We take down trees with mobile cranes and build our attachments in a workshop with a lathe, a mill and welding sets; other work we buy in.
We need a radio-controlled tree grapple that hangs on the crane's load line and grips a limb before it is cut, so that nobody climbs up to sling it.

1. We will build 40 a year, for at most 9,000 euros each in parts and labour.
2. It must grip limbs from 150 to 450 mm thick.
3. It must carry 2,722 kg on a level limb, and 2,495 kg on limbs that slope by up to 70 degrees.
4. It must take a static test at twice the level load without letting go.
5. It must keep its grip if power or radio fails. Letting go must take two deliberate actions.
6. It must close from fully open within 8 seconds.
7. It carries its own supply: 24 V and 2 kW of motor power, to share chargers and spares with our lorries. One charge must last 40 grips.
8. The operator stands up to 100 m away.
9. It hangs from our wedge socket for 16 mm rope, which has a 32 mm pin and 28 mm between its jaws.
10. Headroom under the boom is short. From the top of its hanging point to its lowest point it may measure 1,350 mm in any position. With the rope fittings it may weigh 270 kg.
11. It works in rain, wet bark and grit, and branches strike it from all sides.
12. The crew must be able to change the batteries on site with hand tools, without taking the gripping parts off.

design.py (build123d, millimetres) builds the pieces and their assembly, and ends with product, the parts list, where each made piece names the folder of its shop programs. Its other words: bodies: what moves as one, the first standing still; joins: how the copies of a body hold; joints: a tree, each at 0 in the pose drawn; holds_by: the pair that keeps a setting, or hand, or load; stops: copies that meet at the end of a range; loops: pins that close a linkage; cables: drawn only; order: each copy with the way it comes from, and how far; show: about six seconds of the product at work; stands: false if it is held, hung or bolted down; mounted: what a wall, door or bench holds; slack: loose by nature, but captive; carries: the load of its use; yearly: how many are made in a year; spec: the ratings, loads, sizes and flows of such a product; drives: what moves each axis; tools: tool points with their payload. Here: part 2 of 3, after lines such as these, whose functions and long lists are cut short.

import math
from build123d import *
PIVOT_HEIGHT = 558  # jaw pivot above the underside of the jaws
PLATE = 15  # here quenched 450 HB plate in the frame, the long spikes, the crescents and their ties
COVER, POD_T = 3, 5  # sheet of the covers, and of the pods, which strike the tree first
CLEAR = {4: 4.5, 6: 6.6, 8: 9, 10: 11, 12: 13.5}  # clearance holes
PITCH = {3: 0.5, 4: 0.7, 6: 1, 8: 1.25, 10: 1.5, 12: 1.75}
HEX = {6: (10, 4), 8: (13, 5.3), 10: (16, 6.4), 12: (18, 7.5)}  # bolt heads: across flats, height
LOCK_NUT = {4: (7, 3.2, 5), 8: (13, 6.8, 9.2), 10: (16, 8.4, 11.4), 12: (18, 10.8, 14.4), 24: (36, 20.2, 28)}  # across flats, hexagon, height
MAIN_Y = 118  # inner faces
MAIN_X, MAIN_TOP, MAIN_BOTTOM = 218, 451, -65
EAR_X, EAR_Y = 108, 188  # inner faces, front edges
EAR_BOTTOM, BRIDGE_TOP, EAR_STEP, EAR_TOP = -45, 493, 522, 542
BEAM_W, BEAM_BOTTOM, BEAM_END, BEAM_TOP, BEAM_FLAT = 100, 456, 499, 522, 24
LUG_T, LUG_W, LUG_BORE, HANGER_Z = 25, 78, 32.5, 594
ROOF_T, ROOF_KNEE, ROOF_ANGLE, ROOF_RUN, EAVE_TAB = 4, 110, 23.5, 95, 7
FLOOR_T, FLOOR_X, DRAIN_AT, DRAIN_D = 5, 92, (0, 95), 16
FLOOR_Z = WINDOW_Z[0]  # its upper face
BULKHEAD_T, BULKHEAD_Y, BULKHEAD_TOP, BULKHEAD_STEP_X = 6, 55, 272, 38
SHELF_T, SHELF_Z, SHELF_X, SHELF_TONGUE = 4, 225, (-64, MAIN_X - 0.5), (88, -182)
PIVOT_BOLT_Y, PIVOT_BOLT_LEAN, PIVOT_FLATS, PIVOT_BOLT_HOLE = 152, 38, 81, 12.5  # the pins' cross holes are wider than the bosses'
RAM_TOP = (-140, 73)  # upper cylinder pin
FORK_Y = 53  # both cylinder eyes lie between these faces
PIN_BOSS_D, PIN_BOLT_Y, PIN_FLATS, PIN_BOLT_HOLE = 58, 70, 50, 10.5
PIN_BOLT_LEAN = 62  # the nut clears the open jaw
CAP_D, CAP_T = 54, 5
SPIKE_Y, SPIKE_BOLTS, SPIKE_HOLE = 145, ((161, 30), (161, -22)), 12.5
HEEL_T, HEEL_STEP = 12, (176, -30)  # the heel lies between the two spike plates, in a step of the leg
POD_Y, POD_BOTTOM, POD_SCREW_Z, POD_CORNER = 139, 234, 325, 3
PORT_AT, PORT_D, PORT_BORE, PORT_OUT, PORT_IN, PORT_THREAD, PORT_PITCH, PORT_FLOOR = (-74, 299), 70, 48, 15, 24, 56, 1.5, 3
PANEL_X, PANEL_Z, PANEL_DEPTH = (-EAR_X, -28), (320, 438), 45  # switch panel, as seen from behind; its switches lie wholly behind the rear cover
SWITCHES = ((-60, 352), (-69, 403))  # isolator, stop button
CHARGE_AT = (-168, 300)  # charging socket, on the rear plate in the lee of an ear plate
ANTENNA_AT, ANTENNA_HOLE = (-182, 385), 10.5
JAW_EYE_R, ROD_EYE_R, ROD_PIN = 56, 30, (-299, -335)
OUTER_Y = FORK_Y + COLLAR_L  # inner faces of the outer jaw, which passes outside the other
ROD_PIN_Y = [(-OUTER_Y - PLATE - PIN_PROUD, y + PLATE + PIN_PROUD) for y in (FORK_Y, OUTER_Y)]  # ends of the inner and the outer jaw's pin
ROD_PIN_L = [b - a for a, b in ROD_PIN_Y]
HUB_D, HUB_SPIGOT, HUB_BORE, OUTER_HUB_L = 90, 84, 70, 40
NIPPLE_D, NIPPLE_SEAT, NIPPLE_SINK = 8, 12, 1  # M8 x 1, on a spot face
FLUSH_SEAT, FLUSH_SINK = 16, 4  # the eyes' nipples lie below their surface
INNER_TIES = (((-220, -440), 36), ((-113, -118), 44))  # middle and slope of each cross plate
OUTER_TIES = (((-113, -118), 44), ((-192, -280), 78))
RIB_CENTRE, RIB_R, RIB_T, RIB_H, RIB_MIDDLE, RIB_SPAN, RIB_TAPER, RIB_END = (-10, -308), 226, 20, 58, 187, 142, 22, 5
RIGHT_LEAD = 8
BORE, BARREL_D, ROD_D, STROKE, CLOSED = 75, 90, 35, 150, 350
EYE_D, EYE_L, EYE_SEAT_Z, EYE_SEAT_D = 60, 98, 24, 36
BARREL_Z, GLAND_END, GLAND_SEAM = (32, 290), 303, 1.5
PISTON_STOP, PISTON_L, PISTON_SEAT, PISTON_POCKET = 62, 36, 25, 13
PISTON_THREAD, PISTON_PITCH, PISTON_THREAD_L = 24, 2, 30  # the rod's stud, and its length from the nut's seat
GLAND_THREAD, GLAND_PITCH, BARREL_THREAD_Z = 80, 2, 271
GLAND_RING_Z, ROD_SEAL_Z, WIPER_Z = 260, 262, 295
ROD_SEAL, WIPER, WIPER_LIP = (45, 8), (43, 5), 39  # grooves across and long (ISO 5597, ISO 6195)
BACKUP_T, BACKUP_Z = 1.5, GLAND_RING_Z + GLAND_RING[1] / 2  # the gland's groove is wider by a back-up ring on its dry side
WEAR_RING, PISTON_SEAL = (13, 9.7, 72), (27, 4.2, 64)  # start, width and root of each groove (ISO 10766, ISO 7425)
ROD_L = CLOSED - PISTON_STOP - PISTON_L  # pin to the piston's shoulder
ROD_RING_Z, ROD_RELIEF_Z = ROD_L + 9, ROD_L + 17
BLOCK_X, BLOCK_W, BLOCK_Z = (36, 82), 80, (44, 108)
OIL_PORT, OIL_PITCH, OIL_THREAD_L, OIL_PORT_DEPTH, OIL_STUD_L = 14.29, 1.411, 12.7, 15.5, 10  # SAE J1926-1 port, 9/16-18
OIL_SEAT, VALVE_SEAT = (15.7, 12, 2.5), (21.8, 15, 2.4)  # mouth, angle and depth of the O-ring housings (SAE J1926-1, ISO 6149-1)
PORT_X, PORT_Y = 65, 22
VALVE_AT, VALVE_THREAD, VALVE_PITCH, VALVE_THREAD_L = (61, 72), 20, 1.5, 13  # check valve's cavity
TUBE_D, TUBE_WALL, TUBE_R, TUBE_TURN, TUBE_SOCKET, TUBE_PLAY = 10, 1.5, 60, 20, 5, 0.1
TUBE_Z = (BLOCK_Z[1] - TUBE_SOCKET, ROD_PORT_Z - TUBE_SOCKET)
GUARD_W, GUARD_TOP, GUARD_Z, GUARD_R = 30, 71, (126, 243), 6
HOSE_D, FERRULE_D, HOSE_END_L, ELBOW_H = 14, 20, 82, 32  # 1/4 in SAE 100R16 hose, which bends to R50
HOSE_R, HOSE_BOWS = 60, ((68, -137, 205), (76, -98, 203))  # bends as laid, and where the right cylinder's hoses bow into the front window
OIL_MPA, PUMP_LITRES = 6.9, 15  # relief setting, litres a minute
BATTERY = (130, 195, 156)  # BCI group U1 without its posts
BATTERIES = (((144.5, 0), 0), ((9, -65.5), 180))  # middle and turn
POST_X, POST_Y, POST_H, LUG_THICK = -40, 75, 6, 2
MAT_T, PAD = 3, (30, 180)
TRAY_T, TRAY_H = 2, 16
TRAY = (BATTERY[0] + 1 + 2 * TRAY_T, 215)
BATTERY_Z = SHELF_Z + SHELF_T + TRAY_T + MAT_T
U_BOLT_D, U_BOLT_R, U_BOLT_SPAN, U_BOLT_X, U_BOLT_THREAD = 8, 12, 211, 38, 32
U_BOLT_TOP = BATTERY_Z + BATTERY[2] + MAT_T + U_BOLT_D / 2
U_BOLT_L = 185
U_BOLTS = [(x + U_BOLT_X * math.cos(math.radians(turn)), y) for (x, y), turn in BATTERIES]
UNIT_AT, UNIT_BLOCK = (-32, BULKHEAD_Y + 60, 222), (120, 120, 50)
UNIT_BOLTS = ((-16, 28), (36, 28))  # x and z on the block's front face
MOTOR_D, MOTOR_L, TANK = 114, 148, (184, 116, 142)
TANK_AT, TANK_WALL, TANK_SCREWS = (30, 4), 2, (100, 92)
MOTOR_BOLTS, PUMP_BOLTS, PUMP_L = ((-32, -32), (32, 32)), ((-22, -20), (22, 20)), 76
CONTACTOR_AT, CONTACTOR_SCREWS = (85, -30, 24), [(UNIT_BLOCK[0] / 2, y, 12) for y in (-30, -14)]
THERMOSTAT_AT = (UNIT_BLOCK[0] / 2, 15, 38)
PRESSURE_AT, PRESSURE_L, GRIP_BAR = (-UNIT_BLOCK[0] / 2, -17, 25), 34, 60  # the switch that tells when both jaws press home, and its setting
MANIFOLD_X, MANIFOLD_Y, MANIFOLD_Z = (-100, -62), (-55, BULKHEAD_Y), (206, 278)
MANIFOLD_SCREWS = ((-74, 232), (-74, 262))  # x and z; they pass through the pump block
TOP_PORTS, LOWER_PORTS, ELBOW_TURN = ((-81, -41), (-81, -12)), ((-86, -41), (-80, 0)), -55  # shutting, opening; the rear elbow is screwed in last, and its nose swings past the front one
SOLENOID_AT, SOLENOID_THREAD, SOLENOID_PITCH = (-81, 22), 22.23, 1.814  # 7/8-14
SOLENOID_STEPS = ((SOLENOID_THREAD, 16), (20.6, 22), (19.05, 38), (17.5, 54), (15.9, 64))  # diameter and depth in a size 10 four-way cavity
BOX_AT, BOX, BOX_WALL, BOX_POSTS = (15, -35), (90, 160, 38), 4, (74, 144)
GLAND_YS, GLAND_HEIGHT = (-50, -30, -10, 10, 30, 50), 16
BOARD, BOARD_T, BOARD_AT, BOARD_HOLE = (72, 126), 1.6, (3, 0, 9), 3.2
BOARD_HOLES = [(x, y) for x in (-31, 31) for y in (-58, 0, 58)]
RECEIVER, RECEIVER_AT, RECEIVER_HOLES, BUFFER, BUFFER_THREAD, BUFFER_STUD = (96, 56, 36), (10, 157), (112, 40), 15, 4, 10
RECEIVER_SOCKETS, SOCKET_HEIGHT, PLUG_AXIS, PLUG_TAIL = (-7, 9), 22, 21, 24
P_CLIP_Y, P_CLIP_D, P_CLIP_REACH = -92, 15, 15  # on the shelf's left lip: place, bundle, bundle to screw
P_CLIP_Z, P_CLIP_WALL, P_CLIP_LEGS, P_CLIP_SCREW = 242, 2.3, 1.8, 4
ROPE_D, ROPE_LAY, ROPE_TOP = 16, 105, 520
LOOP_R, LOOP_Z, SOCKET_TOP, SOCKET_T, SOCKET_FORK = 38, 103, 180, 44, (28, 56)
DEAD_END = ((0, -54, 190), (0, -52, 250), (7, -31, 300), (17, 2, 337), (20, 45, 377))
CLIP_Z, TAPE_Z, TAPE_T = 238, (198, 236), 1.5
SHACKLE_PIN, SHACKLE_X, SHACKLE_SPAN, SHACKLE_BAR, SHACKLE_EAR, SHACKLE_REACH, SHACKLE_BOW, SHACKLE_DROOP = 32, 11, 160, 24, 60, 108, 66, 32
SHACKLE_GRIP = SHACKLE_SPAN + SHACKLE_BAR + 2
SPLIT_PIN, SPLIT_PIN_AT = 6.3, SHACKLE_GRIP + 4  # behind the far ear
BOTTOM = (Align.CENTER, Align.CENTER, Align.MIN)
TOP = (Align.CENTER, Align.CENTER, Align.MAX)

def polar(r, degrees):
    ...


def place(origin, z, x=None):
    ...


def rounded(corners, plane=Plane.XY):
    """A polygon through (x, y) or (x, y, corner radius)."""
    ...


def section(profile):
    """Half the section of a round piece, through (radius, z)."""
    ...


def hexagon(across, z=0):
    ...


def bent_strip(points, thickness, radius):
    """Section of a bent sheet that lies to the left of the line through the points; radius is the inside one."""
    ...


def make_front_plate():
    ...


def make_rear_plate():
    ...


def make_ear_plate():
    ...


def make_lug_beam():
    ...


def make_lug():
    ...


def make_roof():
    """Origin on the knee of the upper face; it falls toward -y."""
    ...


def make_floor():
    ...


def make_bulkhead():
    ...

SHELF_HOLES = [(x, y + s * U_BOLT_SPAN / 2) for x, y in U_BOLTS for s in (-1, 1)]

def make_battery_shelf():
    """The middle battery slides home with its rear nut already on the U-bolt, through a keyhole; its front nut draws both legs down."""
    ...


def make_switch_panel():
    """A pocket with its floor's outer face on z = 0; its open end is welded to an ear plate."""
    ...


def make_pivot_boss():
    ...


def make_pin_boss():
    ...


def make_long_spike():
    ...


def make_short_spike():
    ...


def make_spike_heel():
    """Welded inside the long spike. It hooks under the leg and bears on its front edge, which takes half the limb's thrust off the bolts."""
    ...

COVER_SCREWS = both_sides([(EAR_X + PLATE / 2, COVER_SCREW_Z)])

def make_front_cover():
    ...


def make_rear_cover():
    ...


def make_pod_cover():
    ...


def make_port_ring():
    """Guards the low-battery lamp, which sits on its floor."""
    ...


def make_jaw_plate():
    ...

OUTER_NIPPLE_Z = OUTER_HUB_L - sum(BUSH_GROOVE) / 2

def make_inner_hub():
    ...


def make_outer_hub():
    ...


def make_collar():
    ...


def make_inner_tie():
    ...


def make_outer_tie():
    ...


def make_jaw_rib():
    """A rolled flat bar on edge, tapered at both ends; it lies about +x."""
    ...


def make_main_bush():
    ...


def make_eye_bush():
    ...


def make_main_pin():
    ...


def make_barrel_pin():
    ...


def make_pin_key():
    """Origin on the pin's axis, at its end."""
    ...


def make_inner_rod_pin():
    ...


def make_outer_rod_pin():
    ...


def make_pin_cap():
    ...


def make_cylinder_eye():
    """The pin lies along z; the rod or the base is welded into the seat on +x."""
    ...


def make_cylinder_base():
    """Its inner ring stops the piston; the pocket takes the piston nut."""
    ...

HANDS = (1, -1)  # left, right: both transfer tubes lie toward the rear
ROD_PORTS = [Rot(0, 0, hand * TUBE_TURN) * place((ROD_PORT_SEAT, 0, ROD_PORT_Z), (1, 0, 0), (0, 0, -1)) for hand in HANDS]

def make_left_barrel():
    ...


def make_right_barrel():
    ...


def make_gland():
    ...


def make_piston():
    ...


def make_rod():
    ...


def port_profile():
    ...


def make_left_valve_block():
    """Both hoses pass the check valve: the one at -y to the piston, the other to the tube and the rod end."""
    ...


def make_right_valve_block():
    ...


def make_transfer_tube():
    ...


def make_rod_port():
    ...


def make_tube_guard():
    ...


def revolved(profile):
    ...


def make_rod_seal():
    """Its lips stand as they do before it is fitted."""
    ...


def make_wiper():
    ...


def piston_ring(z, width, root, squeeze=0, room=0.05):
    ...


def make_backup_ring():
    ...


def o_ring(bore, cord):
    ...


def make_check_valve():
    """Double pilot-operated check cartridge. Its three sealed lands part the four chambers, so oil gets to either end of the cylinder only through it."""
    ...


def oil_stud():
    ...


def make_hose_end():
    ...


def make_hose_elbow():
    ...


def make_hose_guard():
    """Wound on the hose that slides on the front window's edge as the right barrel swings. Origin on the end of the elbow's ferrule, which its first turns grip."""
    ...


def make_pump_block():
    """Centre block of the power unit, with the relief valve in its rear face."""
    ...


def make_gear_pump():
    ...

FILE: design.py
def make_tank():
    with BuildPart() as tank:
        with Locations(TANK_AT):
            Box(*TANK, align=TOP)
        fillet(tank.edges().filter_by(Axis.Z), 20)
        with BuildSketch(Plane.XY.offset(-TANK_WALL)):
            with Locations(TANK_AT):
                RectangleRounded(TANK[0] - 2 * TANK_WALL, TANK[1] - 2 * TANK_WALL, 20 - TANK_WALL)
        extrude(amount=2 * TANK_WALL - TANK[2], mode=Mode.SUBTRACT)
        Hole(47, TANK_WALL)
        with GridLocations(*TANK_SCREWS, 2, 2):
            Cylinder(6, 14, align=TOP)
            Hole(3, 11)
        with Locations((94, 36, 0)):
            Cylinder(13, 10, align=BOTTOM)
            with Locations((0, 0, 10)):
                Cylinder(18, 14, align=BOTTOM)  # filler and breather
    return tank.part


MOTOR_STUDS = [(x, y, UNIT_BLOCK[2] + MOTOR_L - 6) for x, y in ((0, -40), (37, -15))]  # minus, plus


def make_pump_motor():
    r, z = MOTOR_D / 2, UNIT_BLOCK[2]
    with BuildPart() as motor:
        revolve(section([(0, z), (r, z), (r, z + 12), (r - 1, z + 12), (r - 1, z + 110), (r, z + 110), (r, z + MOTOR_L - 6, 6),
                         (20, z + MOTOR_L - 6), (20, z + MOTOR_L, 2), (0, z + MOTOR_L)]), Axis.Z)
        with Locations(*MOTOR_STUDS):
            Cylinder(8, 6)
            Cylinder(4, 16, align=BOTTOM)
        with Locations(*MOTOR_BOLTS):
            Hole(CLEAR[6] / 2)
    return motor.part


def make_contactor():
    """On a foot that is screwed to the pump block; two M8 studs and the coil's plug on top."""
    with BuildPart() as contactor:
        with Locations(CONTACTOR_AT):
            Cylinder(22, 56, align=BOTTOM)
            with Locations((-4, -13, 56), (-4, 13, 56)):
                Cylinder(4, 14, align=BOTTOM)
            with Locations((14, 0, 56)):
                Box(10, 14, 12, align=BOTTOM)
        with Locations((UNIT_BLOCK[0] / 2, CONTACTOR_AT[1], 4)):
            Box(4, 50, 66, align=(Align.MIN, Align.CENTER, Align.MIN))
        with Locations(*[place((x + 4, y, z), (1, 0, 0)) for x, y, z in CONTACTOR_SCREWS]):
            Hole(CLEAR[6] / 2, 4)
    return contactor.part


def make_oil_thermostat():
    """Disc thermostat on an M4 stud, with two tabs."""
    with BuildPart() as thermostat:
        extrude(hexagon(17), amount=4)
        Cylinder(2, 6, align=TOP)
        Cylinder(7.5, 14, align=BOTTOM)
        with Locations((0, 0, 14)), GridLocations(10, 0, 2, 1):
            Box(0.8, 6.3, 8, align=BOTTOM)
    return thermostat.part


def make_pressure_switch():
    """Its lead leaves along its axis."""
    with BuildPart() as switch:
        add(oil_stud())
        extrude(hexagon(24), amount=14)
        revolve(section([(0, 14), (11, 14), (11, PRESSURE_L, 3), (0, PRESSURE_L)]), Axis.Z)
    return switch.part


MANIFOLD_PORTS = [*[Pos(*at, MANIFOLD_Z[1]) for at in TOP_PORTS], *[place((*at, MANIFOLD_Z[0]), (0, 0, -1), (*polar(1, ELBOW_TURN), 0)) for at in LOWER_PORTS]]


def make_valve_manifold():
    """Its rear face is sealed to the pump block's pressure and tank ports."""
    size = [b - a for a, b in (MANIFOLD_X, MANIFOLD_Y, MANIFOLD_Z)]
    with BuildPart() as manifold:
        with Locations((MANIFOLD_X[0], MANIFOLD_Y[0], MANIFOLD_Z[0])):
            Box(*size, align=Align.MIN)
        fillet(manifold.faces().sort_by(Axis.X)[0].edges().filter_by(Axis.Y), 6)  # where a hose may brush it
        with Locations(*MANIFOLD_PORTS):
            add(revolved(port_profile()), mode=Mode.SUBTRACT)
        with Locations(*[place((x, MANIFOLD_Y[1], z), (0, 1, 0)) for x, z in MANIFOLD_SCREWS]):
            Hole(3, 13)
        with Locations((*SOLENOID_AT, MANIFOLD_Z[1])):
            for d, depth in SOLENOID_STEPS:
                Hole(d / 2, depth)
    return manifold.part


def make_solenoid_valve():
    """Four-way cartridge with a coil for each way, and their plug on top. At rest it vents both hoses to the tank, so the check valves seat."""
    with BuildPart() as valve:
        extrude(hexagon(27), amount=9)
        Cylinder(SOLENOID_THREAD / 2, 13, align=TOP)
        Cylinder(7, SOLENOID_STEPS[-1][1] - 2, align=TOP)
        for (_, depth), (d, _) in zip(SOLENOID_STEPS[1:], SOLENOID_STEPS[2:]):  # three sealed lands part the four ports
            with Locations((0, 0, -depth - 2)):
                Cylinder(d / 2 - 0.02, 6, align=TOP)
        revolve(section([(0, 9), (21, 9), (21, 47), (10, 47), (10, 50), (21, 50), (21, 88), (0, 88)]), Axis.Z)
        with Locations((0, 0, 88)):
            Box(26, 26, 14, align=BOTTOM)
    return valve.part


def make_battery():
    with BuildPart() as battery:
        with BuildSketch():
            RectangleRounded(*BATTERY[:2], 6)
        extrude(amount=BATTERY[2])
        with Locations((POST_X, -POST_Y, BATTERY[2]), (POST_X, POST_Y, BATTERY[2])):  # minus, plus
            Cylinder(8, POST_H, align=BOTTOM)
            with Locations((0, 0, POST_H)):
                Hole(3, 12)  # M6 insert
    return battery.part


def make_cable_lug():
    with BuildPart() as lug:
        with BuildSketch():
            Circle(7)
            Rectangle(12, 12, align=(Align.MIN, Align.CENTER))
        extrude(amount=LUG_THICK)
        with Locations(place((11, 0, 5), (1, 0, 0))):
            Cylinder(5, 16, align=BOTTOM)
        Hole(3.2)
    return lug.part


def make_battery_tray():
    """A channel; the U-bolt's legs stand in its two notches, so it can't slide on the shelf."""
    x = TRAY[0] / 2
    with BuildPart() as tray:
        extrude(rounded(bent_strip([(-x, TRAY_H), (-x, 0), (x, 0), (x, TRAY_H)], TRAY_T, TRAY_T), Plane.XZ), amount=TRAY[1] / 2, both=True)
        with BuildSketch():
            with Locations((U_BOLT_X, 0)), GridLocations(0, TRAY[1], 1, 2):
                SlotCenterToCenter(TRAY[1] - U_BOLT_SPAN, CLEAR[8], rotation=90)
        extrude(amount=TRAY_T, mode=Mode.SUBTRACT)
    return tray.part


def make_fuse_block():
    """Bolted on the plus post: 150 A for the motor, 5 A for control and charging."""
    with BuildPart() as block:
        Box(30, 16, LUG_THICK, align=BOTTOM)
        with Locations((-20, 0, 0)):
            Box(16, 30, 14, align=BOTTOM)
        with Locations(place((-28, -8, 8), (-1, 0, 0))):
            Cylinder(4, 8, align=BOTTOM)
        Hole(3.2)
    return block.part


def rubber_mat(size):
    with BuildPart() as mat:
        with BuildSketch():
            RectangleRounded(*size, 5)
        extrude(amount=MAT_T)
    return mat.part


def make_battery_mat():
    return rubber_mat(BATTERY[:2])


def make_battery_pad():
    return rubber_mat(PAD)


def make_battery_clamp():
    """A square U-bolt; origin on the middle of its top."""
    y = U_BOLT_SPAN / 2
    with BuildPart() as bolt:
        with BuildLine(Plane.YZ) as path:
            FilletPolyline((-y, -U_BOLT_L), (-y, 0), (y, 0), (y, -U_BOLT_L), radius=U_BOLT_R)
        with BuildSketch(Plane(origin=(0, -y, -U_BOLT_L))):
            Circle(U_BOLT_D / 2)
        sweep(path=path.line)
    return bolt.part


def make_control_box():
    with BuildPart() as box:
        with BuildSketch():
            RectangleRounded(*BOX[:2], 5)
        extrude(amount=BOX[2])
        with BuildSketch(Plane.XY.offset(BOX_WALL)):
            Rectangle(BOX[0] - 2 * BOX_WALL, BOX[1] - 2 * BOX_WALL)
            with GridLocations(*BOX_POSTS, 2, 2):
                Rectangle(10, 10, mode=Mode.SUBTRACT)
        extrude(amount=BOX[2], mode=Mode.SUBTRACT)
        with Locations(BOARD_AT), Locations(*BOARD_HOLES):
            Cylinder(3.5, BOARD_AT[2] - 1, align=TOP)
            Hole(1.5, 7)
        with Locations((0, 0, BOX[2]), place((0, 0, 0), (0, 0, -1), (1, 0, 0))), GridLocations(*BOX_POSTS, 2, 2):
            Hole(2, 10)
        with Locations(*[place((-BOX[0] / 2, y, GLAND_HEIGHT), (-1, 0, 0)) for y in GLAND_YS]):
            Hole(6, BOX_WALL)
    return box.part


def make_control_box_lid():
    with BuildPart() as lid:
        with BuildSketch():
            RectangleRounded(*BOX[:2], 5)
        extrude(amount=BOX_WALL)
        with GridLocations(*BOX_POSTS, 2, 2):
            Hole(CLEAR[4] / 2)
    return lid.part


def make_control_board():
    with BuildPart() as board:
        Box(*BOARD, BOARD_T, align=BOTTOM)
        with Locations(*BOARD_HOLES):
            Hole(BOARD_HOLE / 2)
    return board.part


def make_cable_gland():
    with BuildPart() as gland:
        revolve(section([(0, -8), (6, -8), (6, 5.5), (8.4, 5.5), (8.4, 16), (6, 22), (0, 22)]), Axis.Z)
        extrude(hexagon(15), amount=3.5)
        Hole(3)
    return gland.part


def make_receiver():
    """Flanged case, with the keyed socket and the antenna socket on its -x end."""
    with BuildPart() as receiver:
        with BuildSketch():
            RectangleRounded(RECEIVER_HOLES[0] + 14, RECEIVER[1], 5)
            with GridLocations(*RECEIVER_HOLES, 2, 2):
                Circle(CLEAR[4] / 2, mode=Mode.SUBTRACT)
        extrude(amount=4)
        with BuildSketch():
            RectangleRounded(*RECEIVER[:2], 6)
        extrude(amount=RECEIVER[2])
        for y, d in zip(RECEIVER_SOCKETS, (12, 8)):
            with Locations(place((-RECEIVER[0] / 2, y, SOCKET_HEIGHT), (-1, 0, 0))):
                Cylinder(d / 2, 12, align=BOTTOM)
    return receiver.part


def make_receiver_plug():
    """Keyed right-angle plug, IEC 61076-2-101; its cord grip points along +x."""
    with BuildPart() as plug:
        revolve(section([(6, 0), (7.5, 0), (7.5, 12), (6.5, 12), (6.5, 28, 2), (0, 28), (0, 9), (6, 9)]), Axis.Z)
        with Locations(place((0, 0, PLUG_AXIS), (1, 0, 0))):
            Cylinder(6, PLUG_TAIL, align=BOTTOM)
    return plug.part


def make_rubber_mount():
    with BuildPart() as mount:
        Cylinder(BUFFER / 2, BUFFER, align=BOTTOM)
        with Locations((0, 0, BUFFER / 2)):
            Cylinder(BUFFER_THREAD / 2, BUFFER + 2 * BUFFER_STUD)
    return mount.part


def make_harness_clip():
    """Band and rubber lining as one; the bundle runs along y."""
    bundle, reach = P_CLIP_D, P_CLIP_REACH
    with BuildPart() as clip:
        with Locations(place((0, 0, bundle / 2 + P_CLIP_WALL), (0, 1, 0))):
            Cylinder(bundle / 2 + P_CLIP_WALL, 14.4)
            Hole(bundle / 2)
        Box(reach + 6, 12, P_CLIP_LEGS, align=(Align.MIN, Align.CENTER, Align.MIN))
        with Locations((reach, 0, P_CLIP_LEGS)):
            Hole(2.65, P_CLIP_LEGS)
    return clip.part


def make_antenna():
    """Right-angle stub on a threaded bulkhead bush; the stub points along +y."""
    with BuildPart() as antenna:
        Cylinder(5, PLATE + 9, align=TOP)
        revolve(section([(0, 0), (8, 0), (8, 4), (6, 4), (6, 33, 3), (0, 33)]), Axis.Z)
        with Locations(place((0, 0, 27), (0, 1, 0))):
            Cylinder(4, 50, align=BOTTOM)
        with Locations((0, 52, 27)):
            Sphere(7)
    return antenna.part


def make_lamp():
    with BuildPart() as lamp:
        revolve(section([(0, -42), (11, -42), (11, 0), (14.5, 0), (14.5, 3), (13.5, 3), (13.5, 12, 3.6), (0, 12)]), Axis.Z)
    return lamp.part


def make_stop_button():
    with BuildPart() as button:
        revolve(section([(0, -13), (11, -13), (11, 0), (14.75, 0), (14.75, 11, 1.2), (9, 11), (9, 20), (20, 20, 1.5), (20, 39, 9), (0, 39)]), Axis.Z)
    return button.part


def make_stop_contacts():
    with BuildPart() as contacts:
        with Locations((0, 0, -13)):
            Box(29.5, 29.5, 6, align=TOP)
            Box(10, 38, 34, align=TOP)
    return contacts.part


def make_isolator():
    with BuildPart() as switch:
        revolve(section([(0, 14), (11, 14), (11, -COVER), (25, -COVER), (25, -38, 4), (0, -38)]), Axis.Z)
        with Locations((0, 0, 14)):
            Box(7, 20, 18, align=BOTTOM)  # key
        with Locations((-13, 0, -38), (13, 0, -38)):
            Cylinder(4, 14, align=TOP)
        with Locations((-6, 18, -38), (6, 18, -38)):
            Box(6.3, 0.8, 8, align=TOP)  # tabs of the second pole
    return switch.part


def make_charge_socket():
    with BuildPart() as socket:
        revolve(section([(0, -30), (11, -30), (11, 0), (15, 0), (15, 12, 2), (0, 12)]), Axis.Z)  # with its cap on
    return socket.part


def panel_nut(thread, across, height):
    with BuildPart() as nut:
        extrude(hexagon(across), amount=height)
        Hole(thread / 2)
    return nut.part


def make_port_nut():
    with BuildPart() as nut:
        Cylinder(33, 8, align=BOTTOM)
        Hole(PORT_THREAD / 2)
        with PolarLocations(33, 4, 45):
            Box(4, 7, 20, mode=Mode.SUBTRACT)
    return nut.part


# ---------------------------------------------------------------- crane rigging

LOOP_LEAN = math.degrees(math.atan2(DEAD_END[0][1] + 2 * LOOP_R, DEAD_END[0][2] - LOOP_Z))  # the wedge's angle


def dead_side(r, z=None):
    """Where a line that leaves the rope's loop at radius r begins, or where it reaches the height z."""
    y0, z0 = polar(r, 180 - LOOP_LEAN)
    y0, z0 = y0 - LOOP_R, z0 + LOOP_Z
    return (y0, z0) if z is None else (y0 + (z - z0) * math.tan(math.radians(LOOP_LEAN)), z)


def rope_path():
    leave, top = (0, *dead_side(LOOP_R)), (0, *dead_side(LOOP_R, SOCKET_TOP))
    with BuildLine() as path:
        Line((0, 0, ROPE_TOP), (0, 0, LOOP_Z))
        ThreePointArc((0, 0, LOOP_Z), (0, -LOOP_R, LOOP_Z - LOOP_R), leave)
        straight = Line(leave, top)
        Spline(top, *DEAD_END[1:], tangents=(straight % 1, Vector(DEAD_END[-1]) - Vector(DEAD_END[-2])))
    return path.wire()


def make_rope():
    """Six strands in right lay, down through the socket and round the wedge."""
    path, r = rope_path(), ROPE_D / 2 - 0.03
    with BuildSketch() as strands:
        with PolarLocations(0.66 * r, 6):
            Circle(0.34 * r)
        Circle(0.62 * r)
    steps = round(path.length / 6)
    with BuildPart() as rope:
        sections = []
        for k in range(steps + 1):
            way = path % (k / steps)
            across = Vector(1, 0, 0) - way * way.X
            sections.append(place(path @ (k / steps), way, across) * Rot(0, 0, 360 * k / steps * path.length / ROPE_LAY) * strands.face().outer_wire())
        add(Solid.make_loft(sections))
    return rope.part


def make_rope_seizing():
    """Turns of wire round the rope's end."""
    pitch, turns, start, radii = 4, 12, -8, (9.2, 10.2)
    end = start + pitch * turns
    with BuildPart() as seizing:
        with BuildSketch(Plane.XZ):
            with BuildLine():
                Spline(*[(radii[k % 2], start + pitch * k / 2) for k in range(2 * turns + 1)])
                Polyline((radii[0], end), (0, end), (0, 0), (ROPE_D / 2, 0), (ROPE_D / 2, start), (radii[0], start))
            make_face()
        revolve(axis=Axis.Z)
    return seizing.part


def make_rope_tape():
    r = ROPE_D / 2
    return revolved([(r, TAPE_Z[0]), (r + TAPE_T, TAPE_Z[0], 1), (r + TAPE_T, TAPE_Z[1], 1), (r, TAPE_Z[1])])


def make_wedge_socket():
    r, wall = ROPE_D / 2, 13
    body = [(r + 6, SOCKET_TOP), dead_side(LOOP_R + r + wall, SOCKET_TOP), dead_side(LOOP_R + r + wall, 86), (r + 6, 86)]
    fork = [(r + 3, 104), (-70, 104), (-70, 86), (-30, 80, 24), (-30, 0), (31, 0), (31, 28, 30), (r + 6, 80)]
    with BuildPart() as socket:
        extrude(rounded(body, Plane.YZ), amount=SOCKET_T / 2, both=True)
        fillet(socket.edges().filter_by(lambda e: e.bounding_box().size.Z > 50), 10)
        with BuildSketch(Plane.XY.offset(SOCKET_TOP)):  # bead round the mouth
            with Locations((0, r + 8)):
                RectangleRounded(SOCKET_T + 4, r + 11 - body[1][0], 12, align=(Align.CENTER, Align.MAX))
        extrude(amount=-7)
        fillet(socket.edges().group_by(Axis.Z)[-1], 3)
        for s in (-1, 1):
            with BuildSketch(Plane.YZ.offset(s * SOCKET_FORK[0] / 2)):
                add(rounded(fork))
                Circle(32)
            extrude(amount=s * (SOCKET_FORK[1] - SOCKET_FORK[0]) / 2)
        with BuildSketch(Plane.XZ):  # the jaws run out into the body
            for s in (-1, 1):
                Polygon((s * SOCKET_T / 2, 104), (s * SOCKET_FORK[1] / 2, 60), (s * 40, 60), (s * 40, 104), align=None)
        extrude(amount=120, both=True, mode=Mode.SUBTRACT)
        for s in (-1, 1):  # bosses round the pin
            with Locations(place((s * SOCKET_FORK[1] / 2, 0, 0), (s, 0, 0))):
                Cone(30, 27, 2, align=BOTTOM)
        pocket = [(r, 190), dead_side(LOOP_R + r, 190), dead_side(LOOP_R + r, 70), (r, 70)]
        extrude(rounded(pocket, Plane.YZ), amount=r + 0.5, both=True, mode=Mode.SUBTRACT)
        with Locations(Plane.YZ):
            Hole(LUG_BORE / 2)
    return socket.part


def make_wedge():
    r = LOOP_R - ROPE_D / 2
    tail = DEAD_END[1][1] + ROPE_D / 2 + 2
    with BuildPart() as wedge:
        with BuildSketch(Plane.YZ):
            with Locations((-LOOP_R, LOOP_Z)):
                Circle(r)
            add(rounded([(r - LOOP_R, LOOP_Z), (r - LOOP_R, SOCKET_TOP + 4), (r - LOOP_R - 2, SOCKET_TOP + 12), (r - LOOP_R - 2, CLIP_Z + 18, 8),
                         (tail, CLIP_Z + 18, 8), (tail, CLIP_Z - 20), dead_side(r, SOCKET_TOP + 10), dead_side(r)]))
            with Locations((-24, CLIP_Z)):
                Circle(7, mode=Mode.SUBTRACT)
        extrude(amount=ROPE_D / 2, both=True)
    return wedge.part


def make_rope_clip():
    """U-bolt through the wedge's tail, with its saddle on the rope's dead end and two nuts."""
    x, saddle = 14.55, DEAD_END[1][1] - ROPE_D / 2 - 1.9
    with BuildPart() as clip:
        with BuildLine(Plane.XY.offset(CLIP_Z)) as path:
            FilletPolyline((-x, -108), (-x, -24), (x, -24), (x, -108), radius=7)
        with BuildSketch(Plane(origin=(-x, -108, CLIP_Z), z_dir=(0, 1, 0))):
            Circle(6.5)
        sweep(path=path.line)
        with BuildSketch(Plane.XZ.offset(-saddle)):
            with Locations((0, CLIP_Z)):
                SlotOverall(60, 30)
                RectangleRounded(36, 46, 6)
        extrude(amount=12)
        with BuildSketch(Plane.XZ.offset(-saddle)):  # prongs beside the rope
            with Locations((0, CLIP_Z)), GridLocations(28, 36, 2, 2):
                Circle(4)
        extrude(amount=-26)
        for s in (-1, 1):
            extrude(hexagon(22).moved(place((s * x, saddle - 12, CLIP_Z), (0, -1, 0))), amount=13)
    return clip.part


def make_shackle():
    """Wide-mouth screw-pin shackle; the pin lies along x and the bow along +y."""
    x = SHACKLE_SPAN / 2
    with BuildPart() as shackle:
        with BuildLine() as bow:
            leg = Line((-x, 20), (-SHACKLE_BOW - 3, SHACKLE_REACH + 8))
            TangentArc(leg @ 1, (SHACKLE_BOW + 3, SHACKLE_REACH + 8), tangent=leg % 1)
            Line((SHACKLE_BOW + 3, SHACKLE_REACH + 8), (x, 20))
        with BuildSketch(Plane(origin=leg @ 0, z_dir=leg % 0)):
            Circle(SHACKLE_BAR / 2)
        sweep(path=bow.line)
        for s in (-1, 1):
            half = SHACKLE_BAR / 2 + 1
            ear = [(s * x - half, 0), (s * x - half, SHACKLE_EAR / 2, 9), (s * x + half, SHACKLE_EAR / 2, 9), (s * x + half, 0)]
            revolve(rounded(ear), Axis.X)
        for s, d in ((-1, SHACKLE_PIN + 1), (1, SHACKLE_PIN)):
            with Locations(place((s * (x + 20), 0, 0), (s, 0, 0))):
                Hole(d / 2, 40)
    return shackle.part


def make_shackle_pin():
    with BuildPart() as pin:
        length = SPLIT_PIN_AT + 9
        revolve(section([(0, 11), (23.5, 11, 3), (23.5, 0), (SHACKLE_PIN / 2, 0), (SHACKLE_PIN / 2, 2 - length), (SHACKLE_PIN / 2 - 2, -length), (0, -length)]), Axis.Z)
        with Locations(place((0, 0, -SPLIT_PIN_AT), (1, 0, 0))):
            Hole(SPLIT_PIN / 2)
    return pin.part


def make_split_pin():
    """As fitted across the shackle's pin, whose axis is z; the legs are bent apart."""
    r, wire = SHACKLE_PIN / 2, 2.2
    with BuildPart() as pin:
        with BuildSketch():
            with Locations((r + 6, 0)):
                Circle(5.75)
            Rectangle(2 * r + 4, 2 * wire)
            with Locations((-r - 1.5, 0)):
                for s in (-1, 1):
                    Rectangle(13, wire, rotation=180 + 60 * s, align=(Align.MIN, Align.CENTER))
            with Locations((r + 6, 0)):
                Circle(3, mode=Mode.SUBTRACT)
        extrude(amount=wire, both=True)
    return pin.part


# ---------------------------------------------------------------- standard parts

def shank(d, length):
    return [(0, -length), (d / 2 - 0.1 * min(d, 6), -length), (d / 2, 0.1 * min(d, 6) - length), (d / 2, 0)]


def hex_blank(across, height):
    r = across / 2
    with BuildPart() as blank:
        extrude(hexagon(across), amount=height)
        revolve(section([(0, 0), (r, 0), (1.2 * r, 0.16 * r), (1.2 * r, height - 0.16 * r), (r, height), (0, height)]), Axis.Z, mode=Mode.INTERSECT)
    return blank.part


def hex_bolt(d, length):
    with BuildPart() as bolt:
        add(hex_blank(*HEX[d]))
        revolve(section([*shank(d, length), (0, 0)]), Axis.Z)
    return bolt.part


def lock_nut(d):
    across, body, height = LOCK_NUT[d]
    with BuildPart() as nut:
        add(hex_blank(across, body))
        revolve(section([(0, body), (0.47 * across, body), (0.4 * across, height), (0, height)]), Axis.Z)
        Hole(d / 2)
    return nut.part


def socket_screw(d, length, head, height, key, domed=False):
    crown = [(head / 2, 0.15 * height), (0.45 * head, 0.4 * height), (0.22 * head + 0.3, height)] if domed else [(head / 2, 0.9 * height), (0.45 * head, height)]
    with BuildPart() as screw:
        revolve(section([*shank(d, length), (head / 2, 0), *crown, (0, height)]), Axis.Z)
        extrude(hexagon(key, height), amount=-0.55 * height, mode=Mode.SUBTRACT)
    return screw.part


def pan_screw(d, length, head, height):
    with BuildPart() as screw:
        revolve(section([*shank(d, length), (head / 2, 0), (head / 2, 0.45 * height), (0.3 * head, height), (0, height)]), Axis.Z)
        with Locations((0, 0, height)):
            Box(head / 2, 0.2 * d, height, mode=Mode.SUBTRACT)
            Box(0.2 * d, head / 2, height, mode=Mode.SUBTRACT)
    return screw.part


def make_washer():
    return revolved([(4.2, 0), (8, 0), (8, 1.6), (4.2, 1.6)])


def make_grease_nipple():
    with BuildPart() as nipple:
        revolve(section([*shank(NIPPLE_D, 5.5), (3, 0), (3, 3), (2.45, 4.4), (2.45, 5.8), (3.25, 6.8), (3.25, 7.9), (1.6, 10.5), (0, 10.5)]), Axis.Z)
        extrude(hexagon(9), amount=3)
        with Locations((0, 0, 3)):
            Hole(1.25, 8.5)
    return nipple.part


def make_flush_nipple():
    with BuildPart() as nipple:
        revolve(section([*shank(NIPPLE_D, 5.5), (0, 0)]), Axis.Z)
        extrude(hexagon(9), amount=3)
        with Locations((0, 0, 3)):
            CounterSinkHole(1.25, 3, 8.5, 120)
    return nipple.part


# ---------------------------------------------------------------- the linkage

PIVOT_TO_TOP, PIVOT_TO_ROD = math.hypot(*RAM_TOP), math.hypot(*ROD_PIN)


def crank(length):
    """The angle at the pivot between the two cylinder pins."""
    return math.degrees(math.acos((PIVOT_TO_TOP ** 2 + PIVOT_TO_ROD ** 2 - length ** 2) / (2 * PIVOT_TO_TOP * PIVOT_TO_ROD)))


JAW_SWING = crank(CLOSED + STROKE) - crank(CLOSED)  # 56.7 degrees; the open tips pass a 508 mm limb, and close 290 degrees round it
PISTON_AREA = math.pi * BORE ** 2 / 4
PUSH = PISTON_AREA * OIL_MPA
CLOSING_TIME = 2 * PISTON_AREA * STROKE / (PUMP_LITRES * 1e6 / 60)

FRAME = Pos(0, 0, PIVOT_HEIGHT)
HALVES = (FRAME, FRAME * Rot(0, 0, 180))  # left or front, right or rear; the rear repeats the front
LEADS = (0, RIGHT_LEAD)
JAWS = [half * Rot(0, -lead, 0) for half, lead in zip(HALVES, LEADS)]
TOP_PINS = [half * Pos(RAM_TOP[0], 0, RAM_TOP[1]) for half in HALVES]
ROD_PINS = [jaw * Pos(ROD_PIN[0], 0, ROD_PIN[1]) for jaw in JAWS]
LENGTHS = [(b.position - a.position).length for a, b in zip(TOP_PINS, ROD_PINS)]
BARRELS = [place(a.position, b.position - a.position, Vector(0, s, 0).cross(b.position - a.position)) for a, b, s in zip(TOP_PINS, ROD_PINS, (1, -1))]
RODS = [barrel * Pos(0, 0, length) for barrel, length in zip(BARRELS, LENGTHS)]
PISTONS = [rod * Pos(0, 0, -ROD_L - PISTON_L) for rod in RODS]
EYES = [at * place((0, 0, 0), (0, s, 0), (0, 0, s)) for s, ends in ((1, BARRELS), (-1, RODS)) for at in ends]  # their nipples point outward
HANGER = FRAME * Pos(0, 0, HANGER_Z)
UNIT = FRAME * Pos(*UNIT_AT)
CONTROL = FRAME * Pos(*BOX_AT, FLOOR_Z)
CELLS = [FRAME * Pos(x, y, BATTERY_Z) * Rot(0, 0, turn) for (x, y), turn in BATTERIES]
SIDES = (-1, 1)
POSTS = [cell * Pos(POST_X, s * POST_Y, BATTERY[2] + POST_H) for cell in CELLS for s in SIDES]  # minus and plus of each battery
LUGS = [post * Rot(0, 0, turn) for post, turn in ((POSTS[0], 145), (POSTS[2], 0), (POSTS[3], -55))]


def upright(y):
    """Stands a flat piece across y, with its thickness from y toward the front."""
    return Pos(0, y, 0) * Location(Plane.XZ)


def along_y(y, lean=0):
    """A round piece that points away from the middle, its +x leaning from upright toward -x."""
    return place((0, y, 0), (0, math.copysign(1, y), 0), (-math.sin(math.radians(lean)), 0, math.cos(math.radians(lean))))


def crosswise(x):
    """Out along +x or -x of a round piece."""
    return place((x, 0, 0), (math.copysign(1, x), 0, 0))


def grid(size):
    return [Pos(a * size[0] / 2, b * size[1] / 2, 0) for a in SIDES for b in SIDES]


FLIP = Rot(180, 0, 0)
COVERS = [half * upright(-EAR_Y - COVER) for half in HALVES]
PORT = COVERS[0] * Pos(*PORT_AT, 0)
LAMP = PORT * Pos(0, 0, PORT_FLOOR - PORT_IN)
PANEL = HALVES[1] * upright(PANEL_DEPTH - EAR_Y)
ISOLATOR, STOP = [PANEL * Pos(*at, 0) for at in SWITCHES]
CHARGE = FRAME * place((CHARGE_AT[0], MAIN_Y + PLATE, CHARGE_AT[1]), (0, 1, 0), (-1, 0, 0))
THERMOSTAT = UNIT * place(THERMOSTAT_AT, (1, 0, 0), (0, 0, 1))
PRESSURE = UNIT * place(PRESSURE_AT, (-1, 0, 0))
HARNESS_CLIP = FRAME * place((SHELF_X[0], P_CLIP_Y, P_CLIP_Z), (-1, 0, 0), (0, -1, 0))
ANTENNA = FRAME * place((ANTENNA_AT[0], MAIN_Y + PLATE, ANTENNA_AT[1]), (0, 1, 0), (-1, 0, 0))
RADIO = FRAME * upright(BULKHEAD_Y - BULKHEAD_T) * Pos(*RECEIVER_AT, 0)
PLUG = RADIO * place((-RECEIVER[0] / 2 - 3, RECEIVER_SOCKETS[0], BUFFER + SOCKET_HEIGHT), (-1, 0, 0), (0, -1, 0))
PIVOT_BOLTS = [FRAME * along_y(s * PIVOT_BOLT_Y, PIVOT_BOLT_LEAN) for s in SIDES]

PIN_BOLTS = [pin * along_y(s * PIN_BOLT_Y, PIN_BOLT_LEAN) for pin in TOP_PINS for s in SIDES]
LEGS = [(half, s) for half in HALVES for s in SIDES]
HUB_LEAN = 235  # the nipples point down and away from their jaws
INNER_HUB = JAWS[0] * along_y(0, HUB_LEAN)
OUTER_HUBS = [JAWS[1] * along_y(s * OUTER_Y, HUB_LEAN) for s in SIDES]
CAPS = [pin * along_y(y, -90) for pin, ends in zip(ROD_PINS, ROD_PIN_Y) for y in ends]
KEYS = CAPS[1::2]
TUBES = [at * Rot(0, 0, hand * TUBE_TURN) for at, hand in zip(BARRELS, HANDS)]
BLOCK_PORTS = [at * place((PORT_X, s * hand * PORT_Y, BLOCK_Z[0]), (0, 0, -1)) for at, hand in zip(BARRELS, HANDS) for s in SIDES]  # front (shuts), rear (opens)
UPPER_PORTS, ELBOWS = [[FRAME * at for at in pair] for pair in (MANIFOLD_PORTS[:2], MANIFOLD_PORTS[2:])]
HOSE_CORNERS = [[at.position for at in (*[elbow * Pos(HOSE_END_L + run, 0, ELBOW_H) for run in (0, 40)], FRAME * Pos(*bow), port * Pos(0, 0, HOSE_END_L + 68))]
                for elbow, bow, port in zip(ELBOWS, HOSE_BOWS, BLOCK_PORTS[2:])]  # of the right cylinder's hoses
SHACKLE = HANGER * Pos(SHACKLE_X, 0, 0) * Rot(-SHACKLE_DROOP, 0, 0)
SHACKLE_HEAD = SHACKLE * crosswise(-SHACKLE_GRIP / 2)


def on_leg(half, s, x, thickness=PLATE):
    """A spike plate on one of the four legs, with its thickness from x toward the middle."""
    return half * place((x + thickness * (s < 0), 0, 0), (s, 0, 0), (0, s, 0))


def across_jaw(jaw, at, slope):
    return jaw * Pos(at[0], 0, at[1]) * Rot(0, -slope, 0) * Pos(0, 0, -PLATE / 2)


if __name__ == "__main__":
    ear_plate, roof, pivot_boss, pin_boss = make_ear_plate(), make_roof(), make_pivot_boss(), make_pin_boss()
    long_spike, short_spike, spike_heel, pod_cover = make_long_spike(), make_short_spike(), make_spike_heel(), make_pod_cover()
    jaw_plate, outer_hub, collar, jaw_rib = make_jaw_plate(), make_outer_hub(), make_collar(), make_jaw_rib()
    inner_tie, outer_tie, main_bush, eye_bush = make_inner_tie(), make_outer_tie(), make_main_bush(), make_eye_bush()
    barrel_pin, pin_cap, eye = make_barrel_pin(), make_pin_cap(), make_cylinder_eye()
    base, gland, piston, rod = make_cylinder_base(), make_gland(), make_piston(), make_rod()
    check_valve, transfer_tube, rod_port, tube_guard = make_check_valve(), make_transfer_tube(), make_rod_port(), make_tube_guard()
    hose_end, hose_elbow, nipple, cable_gland = make_hose_end(), make_hose_elbow(), make_grease_nipple(), make_cable_gland()
    battery, mat, pad, clamp, mount = make_battery(), make_battery_mat(), make_battery_pad(), make_battery_clamp(), make_rubber_mount()
    spike_bolt, m12_nut, m10_nut, m8_nut, washer = hex_bolt(12, 65), lock_nut(12), lock_nut(10), lock_nut(8), make_washer()
    m22_nut, box_screw, board_screw = panel_nut(22, 27, 5), socket_screw(4, 12, 7, 4, 3), pan_screw(3, 6, 5.6, 2.4)
    rope_end = rope_path()
    assembly = Compound(children=[
        HANGER * make_rope(),  # Rope-1
        HANGER * place(rope_end @ 1, rope_end % 1) * make_rope_seizing(),  # Rope seizing-1
        HANGER * make_rope_tape(),  # Rope tape-1
        HANGER * make_wedge_socket(),  # Wedge socket-1
        HANGER * make_wedge(),  # Wedge-1
        HANGER * make_rope_clip(),  # Rope clip-1
        SHACKLE * make_shackle(),  # Shackle-1
        SHACKLE_HEAD * make_shackle_pin(),  # Shackle pin-1
        SHACKLE_HEAD * Pos(0, 0, -SPLIT_PIN_AT) * make_split_pin(),  # Split pin-1
        HALVES[0] * upright(-MAIN_Y) * make_front_plate(),  # Front plate-1
        HALVES[1] * upright(-MAIN_Y) * make_rear_plate(),  # Rear plate-1
        *[half * Location(Plane.YZ.offset(-EAR_X - PLATE)) * ear_plate for half in HALVES],  # Ear plate
        FRAME * upright(BEAM_W / 2) * make_lug_beam(),  # Lug beam-1
        HANGER * Location(Plane.YZ.offset(-LUG_T / 2)) * make_lug(),  # Lug-1
        *[half * Pos(0, -ROOF_KNEE, BRIDGE_TOP) * roof for half in HALVES],  # Roof
        FRAME * Pos(0, 0, FLOOR_Z - FLOOR_T) * make_floor(),  # Floor-1
        FRAME * upright(BULKHEAD_Y) * make_bulkhead(),  # Bulkhead-1
        FRAME * Pos(0, 0, SHELF_Z) * make_battery_shelf(),  # Battery shelf-1
        PANEL * make_switch_panel(),  # Switch panel-1
        *[at * Pos(0, 0, MAIN_Y - PIVOT_BOLT_Y) * pivot_boss for at in PIVOT_BOLTS],  # Pivot boss
        *[at * Pos(0, 0, FORK_Y - PIN_BOLT_Y) * pin_boss for at in PIN_BOLTS],  # Pin boss
        *[on_leg(half, s, -EAR_X - 2 * PLATE) * long_spike for half, s in LEGS],  # Long spike
        *[on_leg(half, s, -EAR_X - PLATE, HEEL_T) * spike_heel for half, s in LEGS],  # Spike heel
        *[on_leg(half, s, -EAR_X) * short_spike for half, s in LEGS],  # Short spike
        *[half * Pos(0, s * y, z) * crosswise(-EAR_X - 2 * PLATE) * spike_bolt for half, s in LEGS for y, z in SPIKE_BOLTS],  # Spike bolt
        *[half * place((PLATE - EAR_X, s * y, z), (1, 0, 0)) * m12_nut for half, s in LEGS for y, z in SPIKE_BOLTS],  # Spike nut
        COVERS[0] * make_front_cover(),  # Front cover-1
        COVERS[1] * make_rear_cover(),  # Rear cover-1
        *[half * pod_cover for half in reversed(HALVES)],  # Pod cover
        *[c * Pos(*at, 0) * washer for c in COVERS for at in COVER_SCREWS],  # Cover washer
        *[c * Pos(*at, 1.6) * hex_bolt(8, 20) for c in COVERS for at in COVER_SCREWS],  # Cover bolt
        *[half * Pos(0, s * (MAIN_Y + PLATE / 2), POD_SCREW_Z) * crosswise(-MAIN_X - POD_T) * socket_screw(6, 16, 10.5, 3.3, 4, True) for half, s in LEGS],  # Pod screw
        PORT * make_port_ring(),  # Port ring-1
        PORT * Pos(0, 0, -COVER) * FLIP * make_port_nut(),  # Port nut-1
        FRAME * along_y(0, PIVOT_BOLT_LEAN) * make_main_pin(),  # Main pin-1
        *[at * crosswise(PIVOT_FLATS / 2) * hex_bolt(12, 100) for at in PIVOT_BOLTS],  # Pivot bolt
        *[at * crosswise(-PIVOT_FLATS / 2) * m12_nut for at in PIVOT_BOLTS],  # Pivot nut
        *[pin * along_y(0, PIN_BOLT_LEAN) * barrel_pin for pin in TOP_PINS],  # Barrel pin
        *[at * crosswise(PIN_FLATS / 2) * hex_bolt(10, 65) for at in PIN_BOLTS],  # Pin bolt
        *[at * crosswise(-PIN_FLATS / 2) * m10_nut for at in PIN_BOLTS],  # Pin nut
        *[jaw * upright(face) * jaw_plate for jaw, y in zip(JAWS, (FORK_Y, OUTER_Y)) for face in (-y, y + PLATE)],  # Jaw plate
        INNER_HUB * make_inner_hub(),  # Inner hub-1
        *[at * outer_hub for at in OUTER_HUBS],  # Outer hub
        *[at * collar for at in (ROD_PINS[0] * along_y(-FORK_Y - PLATE), *[ROD_PINS[1] * along_y(s * FORK_Y) for s in SIDES])],  # Collar
        *[across_jaw(JAWS[0], *at) * inner_tie for at in INNER_TIES],  # Inner tie
        *[across_jaw(JAWS[1], *at) * outer_tie for at in OUTER_TIES],  # Outer tie
        *[JAWS[1] * Pos(RIB_CENTRE[0], 0, RIB_CENTRE[1]) * along_y(s * (OUTER_Y + PLATE), RIB_MIDDLE - 90) * jaw_rib for s in SIDES],  # Jaw rib
        *[jaw * along_y(s * y, HUB_LEAN) * main_bush for jaw, y in zip(JAWS, (FORK_Y + PLATE, OUTER_Y + OUTER_HUB_L)) for s in SIDES],  # Main bush
        *[at * crosswise(HUB_D / 2 - NIPPLE_SINK) * nipple for at in (INNER_HUB, *[hub * Pos(0, 0, OUTER_NIPPLE_Z) for hub in OUTER_HUBS])],  # Hub nipple
        KEYS[0] * Pos(0, 0, -ROD_PIN_L[0] / 2) * make_inner_rod_pin(),  # Inner rod pin-1
        KEYS[1] * Pos(0, 0, -ROD_PIN_L[1] / 2) * make_outer_rod_pin(),  # Outer rod pin-1
        *[at * make_pin_key() for at in KEYS],  # Pin key
        *[at * pin_cap for at in CAPS],  # Pin cap
        *[at * Pos(0, 0, CAP_T) * hex_bolt(10, 20) for at in CAPS],  # Cap bolt
        *[at * eye for at in EYES],  # Cylinder eye
        *[at * end * Pos(0, 0, EYE_L / 2) * eye_bush for at in EYES for end in (Location(), FLIP)],  # Eye bush
        *[at * place((0, EYE_D / 2 - FLUSH_SINK, 0), (0, 1, 0)) * make_flush_nipple() for at in EYES],  # Eye nipple
        *[at * base for at in BARRELS],  # Cylinder base
        BARRELS[0] * make_left_barrel(),  # Left barrel-1
        BARRELS[1] * make_right_barrel(),  # Right barrel-1
        BARRELS[0] * make_left_valve_block(),  # Left valve block-1
        BARRELS[1] * make_right_valve_block(),  # Right valve block-1
        *[at * Pos(VALVE_AT[0], 0, VALVE_AT[1]) * along_y(hand * BLOCK_W / 2) * check_valve for at, hand in zip(BARRELS, HANDS)],  # Check valve
        *[at * Pos(TUBE_R, 0, TUBE_Z[0]) * transfer_tube for at in TUBES],  # Transfer tube
        *[at * port * rod_port for at, port in zip(BARRELS, ROD_PORTS)],  # Rod port
        *[at * Pos(0, 0, GUARD_Z[0]) * tube_guard for at in TUBES],  # Tube guard
        *[at * gland for at in BARRELS],  # Gland
        *[at * Pos(0, 0, GLAND_RING_Z) * o_ring(70, 3) for at in BARRELS],  # Gland O-ring
        *[at * Pos(0, 0, BACKUP_Z) * make_backup_ring() for at in BARRELS],  # Back-up ring
        *[at * Pos(0, 0, ROD_SEAL_Z + ROD_SEAL[1]) * FLIP * make_rod_seal() for at in BARRELS],  # Rod seal
        *[at * Pos(0, 0, WIPER_Z) * make_wiper() for at in BARRELS],  # Wiper
        *[at * FLIP * rod for at in RODS],  # Rod
        *[at * Pos(0, 0, -ROD_RING_Z) * o_ring(21.5, 2) for at in RODS],  # Rod O-ring
        *[at * piston for at in PISTONS],  # Piston
        *[at * piston_ring(*WEAR_RING) for at in PISTONS],  # Wear ring
        *[at * piston_ring(*PISTON_SEAL, squeeze=0.8, room=0.55) for at in PISTONS],  # Piston seal
        *[at * Pos(0, 0, PISTON_POCKET) * FLIP * lock_nut(PISTON_THREAD) for at in PISTONS],  # Piston nut
        *[at * hose_end for at in (*BLOCK_PORTS, *UPPER_PORTS)],  # Hose end
        *[at * hose_elbow for at in ELBOWS],  # Hose elbow
        Pos(HOSE_CORNERS[0][0]) * make_hose_guard(),  # Hose guard-1
        UNIT * make_pump_block(),  # Pump block-1
        UNIT * make_gear_pump(),  # Gear pump-1
        UNIT * make_tank(),  # Tank-1
        UNIT * make_pump_motor(),  # Pump motor-1
        UNIT * make_contactor(),  # Contactor-1
        THERMOSTAT * make_oil_thermostat(),  # Oil thermostat-1
        PRESSURE * make_pressure_switch(),  # Pressure switch-1
        *[UNIT * Pos(*at, UNIT_BLOCK[2] + MOTOR_L - 6) * socket_screw(6, 150, 10, 6, 5) for at in MOTOR_BOLTS],  # Motor screw
        *[UNIT * Pos(*at, -PUMP_L) * FLIP * socket_screw(6, 85, 10, 6, 5) for at in PUMP_BOLTS],  # Pump screw
        *[UNIT * at * Pos(0, 0, UNIT_BLOCK[2]) * socket_screw(6, 60, 10, 6, 5) for at in grid(TANK_SCREWS)],  # Tank screw
        *[UNIT * place((x + 4, y, z), (1, 0, 0)) * socket_screw(6, 12, 10, 6, 5) for x, y, z in CONTACTOR_SCREWS],  # Contactor screw
        *[UNIT * place((x, -UNIT_BLOCK[1] / 2 - BULKHEAD_T, z), (0, -1, 0)) * hex_bolt(10, 25) for x, z in UNIT_BOLTS],  # Unit bolt
        FRAME * make_valve_manifold(),  # Valve manifold-1
        FRAME * Pos(*SOLENOID_AT, MANIFOLD_Z[1]) * make_solenoid_valve(),  # Solenoid valve-1
        *[FRAME * Pos(x, 0, z) * along_y(BULKHEAD_Y + UNIT_BLOCK[1]) * socket_screw(6, 130, 10, 6, 5) for x, z in MANIFOLD_SCREWS],  # Manifold screw
        *[at * battery for at in CELLS],  # Battery
        *[at * Pos(0, 0, -MAT_T - TRAY_T) * make_battery_tray() for at in CELLS],  # Battery tray
        *[at * Pos(0, 0, -MAT_T) * mat for at in CELLS],  # Battery mat
        *[FRAME * Pos(x, y, BATTERY_Z + BATTERY[2]) * pad for x, y in U_BOLTS],  # Battery pad
        *[FRAME * Pos(x, y, U_BOLT_TOP) * clamp for x, y in U_BOLTS],  # Battery clamp
        *[FRAME * Pos(x, y, SHELF_Z) * FLIP * m8_nut for x, y in SHELF_HOLES],  # Clamp nut
        POSTS[1] * make_fuse_block(),  # Fuse block-1
        *[at * make_cable_lug() for at in LUGS],  # Cable lug
        *[at * Pos(0, 0, LUG_THICK) * hex_bolt(6, 12) for at in POSTS],  # Terminal bolt
        CONTROL * make_control_box(),  # Control box-1
        CONTROL * Pos(0, 0, BOX[2]) * make_control_box_lid(),  # Control box lid-1
        CONTROL * Pos(*BOARD_AT) * make_control_board(),  # Control board-1
        *[CONTROL * Pos(*BOARD_AT) * Pos(*at, BOARD_T) * board_screw for at in BOARD_HOLES],  # Board screw
        *[CONTROL * at * Pos(0, 0, BOX[2] + BOX_WALL) * box_screw for at in grid(BOX_POSTS)],  # Lid screw
        *[CONTROL * at * Pos(0, 0, -FLOOR_T) * FLIP * box_screw for at in grid(BOX_POSTS)],  # Box screw
        *[CONTROL * Pos(0, y, GLAND_HEIGHT) * crosswise(-BOX[0] / 2) * cable_gland for y in GLAND_YS],  # Cable gland
        RADIO * Pos(0, 0, BUFFER) * make_receiver(),  # Receiver-1
        PLUG * make_receiver_plug(),  # Receiver plug-1
        *[RADIO * at * mount for at in grid(RECEIVER_HOLES)],  # Rubber mount
        *[RADIO * at * Pos(0, 0, BUFFER + 4) * lock_nut(BUFFER_THREAD) for at in grid(RECEIVER_HOLES)],  # Receiver nut
        HARNESS_CLIP * make_harness_clip(),  # Harness clip-1
        HARNESS_CLIP * Pos(P_CLIP_REACH, 0, P_CLIP_LEGS) * pan_screw(P_CLIP_SCREW, 6, 8, 3.1),  # Clip screw-1
        ANTENNA * make_antenna(),  # Antenna-1
        ANTENNA * Pos(0, 0, -PLATE) * FLIP * panel_nut(10, 14, 3),  # Antenna nut-1
        LAMP * make_lamp(),  # Battery lamp-1
        STOP * make_stop_button(),  # Stop button-1
        STOP * make_stop_contacts(),  # Stop contacts-1
        ISOLATOR * make_isolator(),  # Isolator-1
        CHARGE * make_charge_socket(),  # Charge socket-1
        *[at * m22_nut for at in (PORT * Pos(0, 0, -PORT_IN) * FLIP, STOP * Pos(0, 0, -COVER) * FLIP, CHARGE * Pos(0, 0, -PLATE) * FLIP, ISOLATOR)],  # Panel nut
    ])


# ---------------------------------------------------------------- product

ORANGE, STEEL = "#f58a32 paint", "structural steel S355"
UP, DOWN, LEFT, RIGHT, FRONT, REAR = [0, 0, 1], [0, 0, -1], [-1, 0, 0], [1, 0, 0], [0, -1, 0], [0, 1, 0]
SOCKET_UNIT = "wedge socket for 16 mm wire rope, with long wedge and rope clip"
STOP_UNIT = "emergency stop button 22 mm, 40 mm head, twist release, 1 NC, 10 A"


def copies(piece, *numbers):
    return [f"{piece}-{n}" for n in numbers]


def every(piece, count):
    return copies(piece, *range(1, count + 1))


def spot(at, x=0, y=0, z=0):
    return list((at * Pos(x, y, z)).position)


def way(at, x=0, y=0, z=0):
    return list(Vector(spot(at, x, y, z)) - at.position)


def thread(male, d, pitch, start, end):
    return {"male": male, "d": d, "pitch": pitch, "from": list(start), "to": list(end)}


def made(name, material=STEEL, finish=ORANGE, **more):
    return {name: {"folder": name.lower().replace(" ", "_"), "material": material, "finish": finish, **more}}


def bought(name, sold_as, material, finish, grams, **more):
    return {name: {"bought": sold_as, "material": material, "finish": finish, "grams": grams, **more}}


def standard(name, size, finish="zinc steel"):
    return {name: {"bought": size, "finish": finish}}


def panel_thread(top, bottom):
    return [thread(True, 22, 1.5, (0, 0, top), (0, 0, bottom))]


OIL_STUD = [thread(True, OIL_PORT, OIL_PITCH, (0, 0, -OIL_SEAT[2]), (0, 0, -OIL_STUD_L))]
BARREL_THREAD = [thread(False, GLAND_THREAD, GLAND_PITCH, (0, 0, BARREL_Z[1]), (0, 0, BARREL_THREAD_Z))]
NIPPLE_THREAD = [thread(True, NIPPLE_D, 1, (0, 0, -5.5), (0, 0, 0))]
PIECES = [
    *[made(name) for name in ("Lug beam", "Lug", "Pivot boss", "Pin boss", "Short spike", "Inner hub", "Outer hub", "Collar",
                              "Jaw rib", "Cylinder eye", "Cylinder base", "Left valve block", "Right valve block", "Rod port")],
    *[made(name, "wear steel 450 HB") for name in ("Front plate", "Rear plate", "Ear plate", "Long spike", "Spike heel", "Jaw plate", "Inner tie", "Outer tie")],
    *[made(name, "mild steel S235") for name in ("Roof", "Floor", "Bulkhead", "Battery shelf", "Battery tray", "Front cover",
                                                 "Rear cover", "Pod cover", "Switch panel", "Transfer tube", "Tube guard")],
    made("Left barrel", threads=BARREL_THREAD),
    made("Right barrel", threads=BARREL_THREAD),
    made("Gland", "ductile iron", threads=[thread(True, GLAND_THREAD, GLAND_PITCH, (0, 0, BARREL_THREAD_Z + 1), (0, 0, BARREL_Z[1] - 4))]),
    made("Piston", "steel C45", "steel"),
    made("Rod", finish="chrome"),
    *[made(name, "alloy steel 42CrMo4") for name in ("Main pin", "Barrel pin", "Inner rod pin", "Outer rod pin")],
    made("Pin cap", "steel C45"),
    made("Main bush", "phosphor bronze", "bronze"),
    made("Eye bush", "phosphor bronze", "bronze"),
    made("Port ring", finish="#4d4540 paint", threads=[thread(True, PORT_THREAD, PORT_PITCH, (0, 0, -PORT_IN), (0, 0, -3))]),
    made("Battery clamp", "mild steel S235", "zinc steel"),
    made("Battery mat", "rubber EPDM", "black rubber"),
    made("Battery pad", "rubber EPDM", "black rubber"),
    made("Control board", "FR4", "green"),
    bought("Rope", "steel wire rope 16 mm, six strands: the end of the crane's load line", "steel", "#77716b steel", 950),
    bought("Rope seizing", "soft seizing wire, wound on the rope's end", "mild steel", "#8a8078 steel", 70),
    bought("Rope tape", "marking tape, wound on the rope above the socket", "PVC", "black plastic", 4),
    bought("Wedge socket", SOCKET_UNIT, "cast steel", "#d8625c paint", 2900),
    bought("Wedge", SOCKET_UNIT, "cast steel", "#d8625c paint", 950),
    bought("Rope clip", SOCKET_UNIT, "steel", "zinc steel", 430),
    bought("Shackle", "wide-mouth bow shackle, galvanised, working load 6.5 t", "steel", "zinc steel", 2200,
           threads=[thread(False, SHACKLE_PIN, 3.5, ((SHACKLE_SPAN - SHACKLE_BAR) / 2 - 1, 0, 0), ((SHACKLE_SPAN + SHACKLE_BAR) / 2 + 1, 0, 0))]),
    bought("Shackle pin", "screw pin 32 mm of the shackle, galvanised", "alloy steel", "zinc steel", 1180,
           threads=[thread(True, SHACKLE_PIN, 3.5, (0, 0, SHACKLE_BAR - SHACKLE_SPAN - 20), (0, 0, -SPLIT_PIN_AT - 9))]),
    bought("Split pin", "opened split pin ISO1234 6.3 x 45, in 32 mm pin, zinc-plated steel", "mild steel", "zinc steel", 13, set=True),  # its legs are bent in place
    bought("Pin key", "square-ended parallel key DIN6885 B 8 x 7 x 14, steel C45", "steel C45", "steel", 6),
    bought("Spike bolt", "hexagon bolt with plain shank, ISO 4014 M12 x 65, class 10.9", "alloy steel", ORANGE, 72, threads=[thread(True, 12, PITCH[12], (0, 0, -35), (0, 0, -65))]),
    bought("Spike nut", "full-height lock nut, ISO 7040 M12, class 10", "steel", ORANGE, 19, threads=[thread(False, 12, PITCH[12], (0, 0, 0), (0, 0, LOCK_NUT[12][2]))]),
